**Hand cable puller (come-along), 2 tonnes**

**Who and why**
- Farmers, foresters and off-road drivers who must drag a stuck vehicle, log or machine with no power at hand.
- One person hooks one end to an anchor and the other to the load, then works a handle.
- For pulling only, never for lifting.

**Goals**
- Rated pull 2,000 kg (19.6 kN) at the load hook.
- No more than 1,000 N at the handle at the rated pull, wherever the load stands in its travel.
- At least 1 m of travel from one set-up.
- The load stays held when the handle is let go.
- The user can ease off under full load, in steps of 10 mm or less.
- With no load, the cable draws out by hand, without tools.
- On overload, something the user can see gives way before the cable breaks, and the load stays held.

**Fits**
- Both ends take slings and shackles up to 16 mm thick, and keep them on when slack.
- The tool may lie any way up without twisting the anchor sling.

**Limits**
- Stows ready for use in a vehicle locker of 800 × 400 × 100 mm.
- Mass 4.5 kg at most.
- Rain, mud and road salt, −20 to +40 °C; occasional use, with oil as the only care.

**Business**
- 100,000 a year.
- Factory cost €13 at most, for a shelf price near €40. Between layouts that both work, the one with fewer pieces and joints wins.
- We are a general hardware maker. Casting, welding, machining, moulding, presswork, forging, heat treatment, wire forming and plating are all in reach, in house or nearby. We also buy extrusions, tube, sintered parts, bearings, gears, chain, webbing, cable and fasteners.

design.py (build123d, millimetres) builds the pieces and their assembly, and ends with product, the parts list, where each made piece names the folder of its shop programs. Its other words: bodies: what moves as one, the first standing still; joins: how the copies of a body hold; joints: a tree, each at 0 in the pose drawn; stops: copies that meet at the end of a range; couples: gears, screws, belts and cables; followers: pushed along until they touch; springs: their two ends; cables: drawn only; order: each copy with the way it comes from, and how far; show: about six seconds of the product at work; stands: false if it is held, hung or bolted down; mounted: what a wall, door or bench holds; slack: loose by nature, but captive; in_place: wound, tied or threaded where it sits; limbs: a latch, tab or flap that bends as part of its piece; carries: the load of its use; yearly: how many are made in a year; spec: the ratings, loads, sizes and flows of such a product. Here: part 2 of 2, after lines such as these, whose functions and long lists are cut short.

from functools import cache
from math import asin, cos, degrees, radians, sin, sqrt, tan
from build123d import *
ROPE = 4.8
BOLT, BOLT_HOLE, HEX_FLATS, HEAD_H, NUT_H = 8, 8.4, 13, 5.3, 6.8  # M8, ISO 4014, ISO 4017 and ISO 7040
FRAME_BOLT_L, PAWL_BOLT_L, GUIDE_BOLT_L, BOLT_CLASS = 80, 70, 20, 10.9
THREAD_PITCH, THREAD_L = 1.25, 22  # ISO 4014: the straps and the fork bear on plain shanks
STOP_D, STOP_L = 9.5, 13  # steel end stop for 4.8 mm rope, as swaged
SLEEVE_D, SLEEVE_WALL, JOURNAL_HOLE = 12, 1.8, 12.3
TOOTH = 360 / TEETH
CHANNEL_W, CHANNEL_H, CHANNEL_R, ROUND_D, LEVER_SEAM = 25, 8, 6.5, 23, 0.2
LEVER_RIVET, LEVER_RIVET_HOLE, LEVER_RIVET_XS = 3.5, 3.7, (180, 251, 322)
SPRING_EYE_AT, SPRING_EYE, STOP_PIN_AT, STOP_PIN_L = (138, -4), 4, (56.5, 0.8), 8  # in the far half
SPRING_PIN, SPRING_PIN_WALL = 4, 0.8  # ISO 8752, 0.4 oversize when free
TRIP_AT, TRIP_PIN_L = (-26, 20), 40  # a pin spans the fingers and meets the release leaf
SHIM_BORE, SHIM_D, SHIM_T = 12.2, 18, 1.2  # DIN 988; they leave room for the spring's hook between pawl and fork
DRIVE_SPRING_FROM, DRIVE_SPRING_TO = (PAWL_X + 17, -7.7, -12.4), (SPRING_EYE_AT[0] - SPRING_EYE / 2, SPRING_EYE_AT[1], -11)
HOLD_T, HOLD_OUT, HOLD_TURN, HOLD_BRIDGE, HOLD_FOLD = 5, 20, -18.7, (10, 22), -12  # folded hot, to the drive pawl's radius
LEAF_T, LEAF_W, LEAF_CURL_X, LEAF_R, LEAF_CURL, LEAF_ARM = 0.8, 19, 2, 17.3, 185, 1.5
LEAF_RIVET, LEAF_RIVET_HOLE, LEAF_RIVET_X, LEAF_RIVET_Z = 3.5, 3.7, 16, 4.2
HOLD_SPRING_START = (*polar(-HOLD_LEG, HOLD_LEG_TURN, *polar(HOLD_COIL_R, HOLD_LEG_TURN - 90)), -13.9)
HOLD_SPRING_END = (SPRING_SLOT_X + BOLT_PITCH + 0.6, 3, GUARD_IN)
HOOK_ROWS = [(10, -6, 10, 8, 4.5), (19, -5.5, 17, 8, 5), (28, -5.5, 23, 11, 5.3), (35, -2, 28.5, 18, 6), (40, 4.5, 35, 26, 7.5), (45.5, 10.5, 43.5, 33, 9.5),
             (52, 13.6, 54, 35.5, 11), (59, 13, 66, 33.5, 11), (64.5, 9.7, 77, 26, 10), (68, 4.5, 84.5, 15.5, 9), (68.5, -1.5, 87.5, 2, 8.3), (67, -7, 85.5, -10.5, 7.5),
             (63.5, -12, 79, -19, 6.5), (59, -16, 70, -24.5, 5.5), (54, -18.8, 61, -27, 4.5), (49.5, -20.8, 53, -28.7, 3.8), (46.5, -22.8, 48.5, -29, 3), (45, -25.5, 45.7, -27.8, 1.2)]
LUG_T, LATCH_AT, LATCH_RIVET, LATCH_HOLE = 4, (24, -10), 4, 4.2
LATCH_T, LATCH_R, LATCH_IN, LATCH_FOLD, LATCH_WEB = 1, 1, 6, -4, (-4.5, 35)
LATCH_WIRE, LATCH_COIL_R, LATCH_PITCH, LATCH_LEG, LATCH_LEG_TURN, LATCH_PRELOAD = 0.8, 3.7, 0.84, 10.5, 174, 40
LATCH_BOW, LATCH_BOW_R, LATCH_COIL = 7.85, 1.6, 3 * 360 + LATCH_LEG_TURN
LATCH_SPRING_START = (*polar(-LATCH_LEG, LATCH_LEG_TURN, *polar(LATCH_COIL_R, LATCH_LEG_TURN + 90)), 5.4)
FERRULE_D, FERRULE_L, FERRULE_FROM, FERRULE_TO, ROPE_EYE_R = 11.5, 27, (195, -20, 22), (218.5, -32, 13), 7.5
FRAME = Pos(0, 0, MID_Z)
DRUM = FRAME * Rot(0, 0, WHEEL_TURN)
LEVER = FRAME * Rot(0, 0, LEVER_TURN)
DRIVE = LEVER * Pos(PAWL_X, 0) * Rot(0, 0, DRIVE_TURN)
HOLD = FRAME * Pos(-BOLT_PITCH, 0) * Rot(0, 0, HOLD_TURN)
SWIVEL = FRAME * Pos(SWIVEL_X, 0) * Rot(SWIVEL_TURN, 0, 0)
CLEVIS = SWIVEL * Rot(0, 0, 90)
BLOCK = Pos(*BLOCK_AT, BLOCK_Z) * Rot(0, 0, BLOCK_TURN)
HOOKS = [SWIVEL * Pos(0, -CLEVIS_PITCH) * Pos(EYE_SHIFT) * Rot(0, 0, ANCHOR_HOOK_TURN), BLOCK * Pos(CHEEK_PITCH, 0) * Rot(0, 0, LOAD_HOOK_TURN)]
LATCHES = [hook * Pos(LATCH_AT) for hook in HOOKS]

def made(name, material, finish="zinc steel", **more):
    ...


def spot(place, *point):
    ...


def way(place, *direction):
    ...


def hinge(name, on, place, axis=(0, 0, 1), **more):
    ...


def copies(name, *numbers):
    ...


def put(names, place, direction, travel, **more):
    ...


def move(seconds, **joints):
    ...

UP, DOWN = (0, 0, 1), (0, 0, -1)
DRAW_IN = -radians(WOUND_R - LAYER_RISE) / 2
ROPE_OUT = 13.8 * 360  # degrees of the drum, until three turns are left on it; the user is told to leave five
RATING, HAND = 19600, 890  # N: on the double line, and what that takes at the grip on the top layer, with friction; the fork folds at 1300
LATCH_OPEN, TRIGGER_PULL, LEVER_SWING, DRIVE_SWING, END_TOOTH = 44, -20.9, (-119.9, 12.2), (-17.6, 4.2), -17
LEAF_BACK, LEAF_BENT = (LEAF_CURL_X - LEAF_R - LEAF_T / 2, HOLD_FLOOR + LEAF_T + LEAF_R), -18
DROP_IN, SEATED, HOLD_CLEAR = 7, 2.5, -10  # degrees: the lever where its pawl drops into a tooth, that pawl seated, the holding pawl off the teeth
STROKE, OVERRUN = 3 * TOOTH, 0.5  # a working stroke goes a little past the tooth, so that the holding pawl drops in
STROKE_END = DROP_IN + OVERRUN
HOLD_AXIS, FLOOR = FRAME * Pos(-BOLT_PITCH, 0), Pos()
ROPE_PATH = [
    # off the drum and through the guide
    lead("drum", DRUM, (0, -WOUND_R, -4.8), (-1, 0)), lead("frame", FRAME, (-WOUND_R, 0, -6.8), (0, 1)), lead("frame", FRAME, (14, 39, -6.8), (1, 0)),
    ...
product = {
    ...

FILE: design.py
    "pieces": {
        **made("Frame", "steel C45"), **made("Guard", "steel DC01", "black paint"), **made("Rope guide", "steel C45"),
        **made("Frame sleeve", "steel C45"), **made("Pawl sleeve", "steel C45"), **made("Pawl collar", "mild steel S235"),
        **made("Drum core", "sintered steel", "steel"), **made("Ratchet wheel", "steel C45"), **made("Drum rivet", "cold-heading steel C10C", set=True),
        **made("Near lever half", "structural steel S355"), **made("Far lever half", "structural steel S355"), **made("Grip", "TPE", "black rubber"),
        **made("Drive pawl", "steel C45"), **made("Drive spring", "spring steel"),
        **made("Holding pawl", "steel C45"), **made("Holding spring", "spring steel", flexible=True), **made("Release leaf", "spring steel", flexible=True),
        **made("Saddle", "sintered steel", "steel"), **made("Swivel", "bolt steel 23MnB4"), **made("Clevis", "steel C45"),
        **made("Nose pin", "alloy steel 42CrMo4"), **made("Clevis pin", "alloy steel 42CrMo4"), **made("Block pin", "alloy steel 42CrMo4"),
        **made("Hook", "alloy steel 42CrMo4"), **made("Latch", "steel DC01"), **made("Latch spring", "spring steel", flexible=True),
        **made("Cheek", "steel C45"), **made("Stay rivet", "cold-heading steel C10C", set=True), **made("Sheave", "steel C45"),
        **{f"{name} bolt": {"bought": f"hexagon bolt ISO 4014, M{BOLT} x {length}, class {BOLT_CLASS}", "material": "steel", "finish": "zinc steel", "grams": grams,
                            "threads": [{"male": True, "d": BOLT, "pitch": THREAD_PITCH, "from": [0, 0, THREAD_L - length], "to": [0, 0, -length]}]}
           for name, length, grams in (("Frame", FRAME_BOLT_L, 36), ("Pawl", PAWL_BOLT_L, 32))},
        "Guide bolt": {"bought": f"ISO4017 M{BOLT}x{GUIDE_BOLT_L} {BOLT_CLASS}"},
        **{f"{name} pin": {"bought": f"spring pin ISO 8752, {SPRING_PIN} x {length}", "material": "steel", "finish": "blackened steel", "grams": length / 16}
           for name, length in (("Trip", TRIP_PIN_L), ("Stop", STOP_PIN_L))},
        "Lock nut": {"bought": "ISO7040 M8"},
        "Shim": {"bought": f"shim washer DIN 988, {SLEEVE_D} x {SHIM_D} x {SHIM_T}", "material": "steel", "finish": "steel", "grams": 1.3},
        "Small clip": {"bought": "DIN6799 7", "finish": "blackened steel"}, "Large clip": {"bought": "DIN6799 8", "finish": "blackened steel"},
        "Lever rivet": {"bought": f"RIVET {LEVER_RIVET}x{2 * CHANNEL_H}"}, "Leaf rivet": {"bought": f"RIVET {LEAF_RIVET}x{HOLD_T + LEAF_T:g}"},
        "Latch rivet": {"bought": f"RIVET {LATCH_RIVET}x{2 * (LATCH_IN + LATCH_T):g}"},
        "Wire rope": {"bought": f"galvanised wire rope 7x19, 4.8 mm x 3.3 m, with swaged end stop {STOP_D} x {STOP_L}", "material": "steel", "finish": "steel", "grams": 313},
        "Ferrule": {"bought": f"aluminium ferrule for {ROPE} mm rope, {FERRULE_D} x {FERRULE_L} as swaged", "material": "aluminium", "finish": "aluminium", "grams": 5},
    },
    "bodies": {
        "frame": ["Frame-1"],
        "drum": ["Drum core-1", *copies("Ratchet wheel", 1, 2), *copies("Drum rivet", 1, 2, 3, 4), "Wire rope-1"],
        "lever": ["Near lever half-1", "Far lever half-1", *copies("Lever rivet", 1, 2, 3), "Grip-1", "Pawl sleeve-1", *copies("Shim", 1, 2), "Pawl bolt-1", "Lock nut-5", "Stop pin-1", "Drive spring-1"],
        "drive pawl": ["Drive pawl-1", "Trip pin-1"],
        "holding pawl": ["Holding pawl-1", "Release leaf-1", *copies("Leaf rivet", 1, 2)],
        "swivel": ["Swivel-1"],
        "clevis": ["Clevis-1", *copies("Clevis pin", 1, 2), *copies("Small clip", 2, 3)],
        "anchor hook": ["Hook-1", "Latch spring-1"], "anchor latch": ["Latch-1", "Latch rivet-1"],
        "block": [*copies("Cheek", 1, 2), *copies("Stay rivet", 1, 2), *copies("Block pin", 1, 2), *copies("Large clip", 1, 2)],
        "sheave": ["Sheave-1"],
        "load hook": ["Hook-2", "Latch spring-2"], "load latch": ["Latch-2", "Latch rivet-2"],
    },
    # The grip is pressed on both halves of the lever. The rope is held by its end stop in the core and its turns; the ferrule is swaged on it
    "joins": [["Grip-1", "Near lever half-1", "press"], ["Trip pin-1", "Drive pawl-1", "press"], ["Stop pin-1", "Far lever half-1", "press"],
              ["Wire rope-1", "Drum core-1", "linked"], *[[rivet, "Ratchet wheel-1", "stake"] for rivet in copies("Drum rivet", 1, 2, 3, 4)],
              *[[rivet, cheek, "stake"] for rivet in copies("Stay rivet", 1, 2) for cheek in copies("Cheek", 1, 2)]],
    "joints": [
        # The lever ends its stroke with its pawl in a tooth, just after the holding pawl has dropped in; a taut rope ends the return 10 degrees sooner
        hinge("lever", "frame", FRAME, range=LEVER_SWING, holds_by="hand", after={"drum": END_TOOTH}),
        # The lever drives the drum through the drive pawl, one way only; no stop ends the drum's range, only the rope's length
        hinge("drum", "frame", FRAME, range=[-ROPE_OUT, OVERRUN], holds_by=["Holding pawl-1", "Ratchet wheel-1"]),
        # Hooked in the let-out notch, the spring holds this pawl off the teeth, against its stop pin; the hook's slide is no joint here
        hinge("drive pawl", "lever", DRIVE, range=DRIVE_SWING),
        hinge("holding pawl", "frame", HOLD, range=[TRIGGER_PULL, 0]),
        hinge("swivel", "frame", SWIVEL, (1, 0, 0), slack=True),
        hinge("clevis", "swivel", CLEVIS, slack=True),
        hinge("anchor hook", "clevis", HOOKS[0], slack=True),
        hinge("anchor latch", "anchor hook", LATCHES[0], range=[0, LATCH_OPEN]),
        # The block hangs free in the bight of the rope
        {"name": "block", "type": "slide", "on": "frame", "moves": "block", "at": spot(BLOCK, 0, 0), "axis": [1, 0, 0], "range": [DRAW_IN * OVERRUN, -DRAW_IN * ROPE_OUT], "slack": True},
        hinge("sheave", "block", BLOCK),
        hinge("load hook", "block", HOOKS[1], slack=True),
        hinge("load latch", "load hook", LATCHES[1], range=[0, LATCH_OPEN]),
    ],
    "stops": [{"joint": "lever", "at": LEVER_SWING[0], "between": ["Near lever half-1", "Frame-1"]},
              {"joint": "lever", "at": LEVER_SWING[1], "between": ["Drive pawl-1", "Holding pawl-1"]},
              {"joint": "drive pawl", "at": DRIVE_SWING[0], "between": ["Drive pawl-1", "Stop pin-1"]},
              {"joint": "holding pawl", "at": TRIGGER_PULL, "between": ["Holding pawl-1", "Guard-1"]},
              *[{"joint": f"{name} latch", "at": at, "between": [f"Latch-{n}", f"Hook-{n}"]} for n, name in ((1, "anchor"), (2, "load")) for at in (0, LATCH_OPEN)]],
    "couples": [{"follows": "block", "drive": "drum", "ratio": DRAW_IN, "cable": True}],
    "followers": [{"joint": "drive pawl", "between": ["Drive pawl-1", "Ratchet wheel-1"], "toward": 1},
                  {"joint": "holding pawl", "between": ["Holding pawl-1", "Ratchet wheel-1"], "toward": 1},
                  {"joint": "leaf", "between": ["Release leaf-1", "Trip pin-1"], "toward": 1}],
    # The leaf bends all along its loop
    "limbs": [{"name": "leaf", "of": "Release leaf-1", "box": [[-2 * LEAF_R, LEAF_BACK[1], -LEAF_W], [2 * LEAF_R, 2 * LEAF_R, LEAF_W]],
               "at": spot(HOLD, LEAF_BACK), "axis": UP, "range": [LEAF_BENT, 0]}],

    "springs": [{"copy": "Drive spring-1", "from": ["drive pawl", spot(LEVER, DRIVE_SPRING_FROM)], "to": ["lever", spot(LEVER, DRIVE_SPRING_TO)]},
                {"copy": "Holding spring-1", "from": ["holding pawl", spot(HOLD_AXIS, HOLD_SPRING_START)], "to": ["frame", spot(HOLD_AXIS, HOLD_SPRING_END)]},
                *[{"copy": f"Latch spring-{n}", "from": [f"{name} latch", spot(latch, LATCH_SPRING_START)], "to": [f"{name} hook", spot(latch, LATCH_BOW, LATCH_COIL_R)]}
                  for n, name, latch in zip((1, 2), ("anchor", "load"), LATCHES)]],
    "cables": [{"d": ROPE, "finish": "steel", "through": ROPE_PATH}],
    # The rope comes made up with stop and eye; it is hooked in the riveted drum, guide and block are built round it, and it is wound last
    "order": [
        {"put": ["Frame-1"]},
        put("Saddle-1", FRAME, (1, 0, 0), 30), put("Swivel-1", FRAME, (1, 0, 0), 50),

        {"group": "lever", "steps": [  # stacked on the pawl's bolt, which stands on its head, so that the far half shuts in the sleeve and shims
            {"put": ["Pawl bolt-1"]}, put("Near lever half-1", LEVER, DOWN, 90), put("Pawl sleeve-1", LEVER, DOWN, 70), put("Shim-1", LEVER, DOWN, 70),
            {"group": "drive pawl", "steps": [{"put": ["Drive pawl-1"]}, put("Trip pin-1", LEVER, UP, 50)]},
            put("@drive pawl", LEVER, DOWN, 70), put("Shim-2", LEVER, DOWN, 30), put("Far lever half-1", LEVER, DOWN, 50),
            put("Lever rivet-1, Lever rivet-2, Lever rivet-3", LEVER, DOWN, 25), put("Lock nut-5, Stop pin-1", LEVER, DOWN, 25),
            put("Grip-1", LEVER, (1, 0, 0), 110), put("Drive spring-1", LEVER, (0, 0.95, 0.3), 40),
            {"group": "drum", "steps": [{"put": ["Drum core-1"]}, put("Ratchet wheel-1", DRUM, UP, 15), put("Ratchet wheel-2", DRUM, DOWN, 15),
                                        put("Drum rivet-1, Drum rivet-2, Drum rivet-3, Drum rivet-4", DRUM, DOWN, 50), {"put": ["Wire rope-1"], "in_place": "wound"}]},
            put("@drum", LEVER, (-1, 0, 0), 70), put("Frame sleeve-2", LEVER, UP, 60)]},
        put("@lever", LEVER, (0.75, -0.66, 0), 80),
        {"group": "holding pawl", "steps": [
            {"put": ["Holding pawl-1"]}, put("Release leaf-1", HOLD, (0, 1, 0), 45), put("Leaf rivet-1, Leaf rivet-2", HOLD, (0, -1, 0), 15),
            put("Holding spring-1", HOLD, (1, 0.1, 0), 70), put("Frame sleeve-1", HOLD, UP, 60), put("Pawl collar-1", HOLD, UP, 15), put("Pawl collar-2", HOLD, DOWN, 15)]},
        {"put": ["@holding pawl"], "path": [[-6, -5, 0], [0, -60, 0]]},
        put("Frame sleeve-3", FRAME, (0, -1, 0), 30), put("Guard-1", FRAME, (0, -1, 0), 80),
        put("Frame bolt-1, Frame bolt-2, Frame bolt-3", FRAME, UP, 80), put("Lock nut-1, Lock nut-2, Lock nut-3", FRAME, DOWN, 20),
        *[{"group": f"hook {n}", "steps": [
            {"put": [f"Hook-{n}"]}, put(f"Latch spring-{n}", hook, (0.5, -0.87, 0), 12),
            put(f"Latch-{n}", hook, (-0.87, -0.5, 0), 45, turn={"at": spot(hook, LATCH_AT), "axis": way(hook, *UP), "angle": 20}),
            put(f"Latch rivet-{n}", hook, UP, 20)]} for n, hook in enumerate(HOOKS, 1)],
        put("Clevis-1", CLEVIS, (0, 1, 0), 30), put("@hook 1", HOOKS[0], (1, 0, 0), 40), put("Clevis pin-1, Clevis pin-2", CLEVIS, DOWN, 30),
        put("Small clip-2, Small clip-3", CLEVIS, (-1, 0, 0), 10),
        {"group": "block", "steps": [
            {"put": ["Cheek-2"]}, put("Stay rivet-1, Stay rivet-2", BLOCK, UP, 15), put("Cheek-1", BLOCK, UP, 15), put("Sheave-1", BLOCK, (-1, 0, 0), 50),
            put("@hook 2", HOOKS[1], (1, 0, 0), 40), put("Block pin-1, Block pin-2", BLOCK, DOWN, 30), put("Large clip-1, Large clip-2", BLOCK, (-0.7071, 0.7071, 0), 15)]},
        put("@block", FRAME, (1, 0, 0), 30), put("Ferrule-1", FRAME, (0, -1, 0), 30),
        put("Rope guide-1", FRAME, (0, 1, 0), 40), put("Guide bolt-1", FRAME, UP, 30), put("Lock nut-4", FRAME, DOWN, 20),
        put("Nose pin-1", FRAME, UP, 25), put("Small clip-1", FRAME, (-1, 0, 0), 12),
    ],
    "show": [
        move(0.4, lever=STROKE_END - STROKE), move(0.2, drum=OVERRUN, holding_pawl=HOLD_CLEAR, drive_pawl=DRIVE_SWING[0]),
        move(0.6, drum=OVERRUN - 3 * STROKE), move(0.2, holding_pawl=0, drive_pawl=SEATED),
        *[step for left in (2, 1, 0)
          for step in (move(0.6, lever=STROKE_END, drum=OVERRUN - left * STROKE), move(0.4, lever=STROKE_END - STROKE if left else -TOOTH))],
        move(0.2, drive_pawl=DRIVE_SWING[0]), move(0.2, lever=-4), move(0.4, lever=STROKE_END, drive_pawl=SEATED, leaf=LEAF_BENT),
        move(0.1, holding_pawl=HOLD_CLEAR, leaf=LEAF_BENT / 2), move(0.2, lever=0, drum=-DROP_IN, leaf=0), move(0.3, lever=DROP_IN - TOOTH, drum=-TOOTH, holding_pawl=0),
        move(0.3, anchor_latch=LATCH_OPEN, load_latch=LATCH_OPEN), move(0.3, anchor_latch=0, load_latch=0)],
    "carries": [{"on": ["Hook-2"], "newtons": RATING, "way": way(HOOKS[1], 1, 0), "at": spot(HOOKS[1], max(row[0] for row in HOOK_ROWS), 0)}],
    "stands": False,
    "mounted": ["Hook-1"],
    "spec": {"size": [700, 350, 85], "grams": 3970, "loads": [{"joint": "lever", "newtons": HAND}]},
}
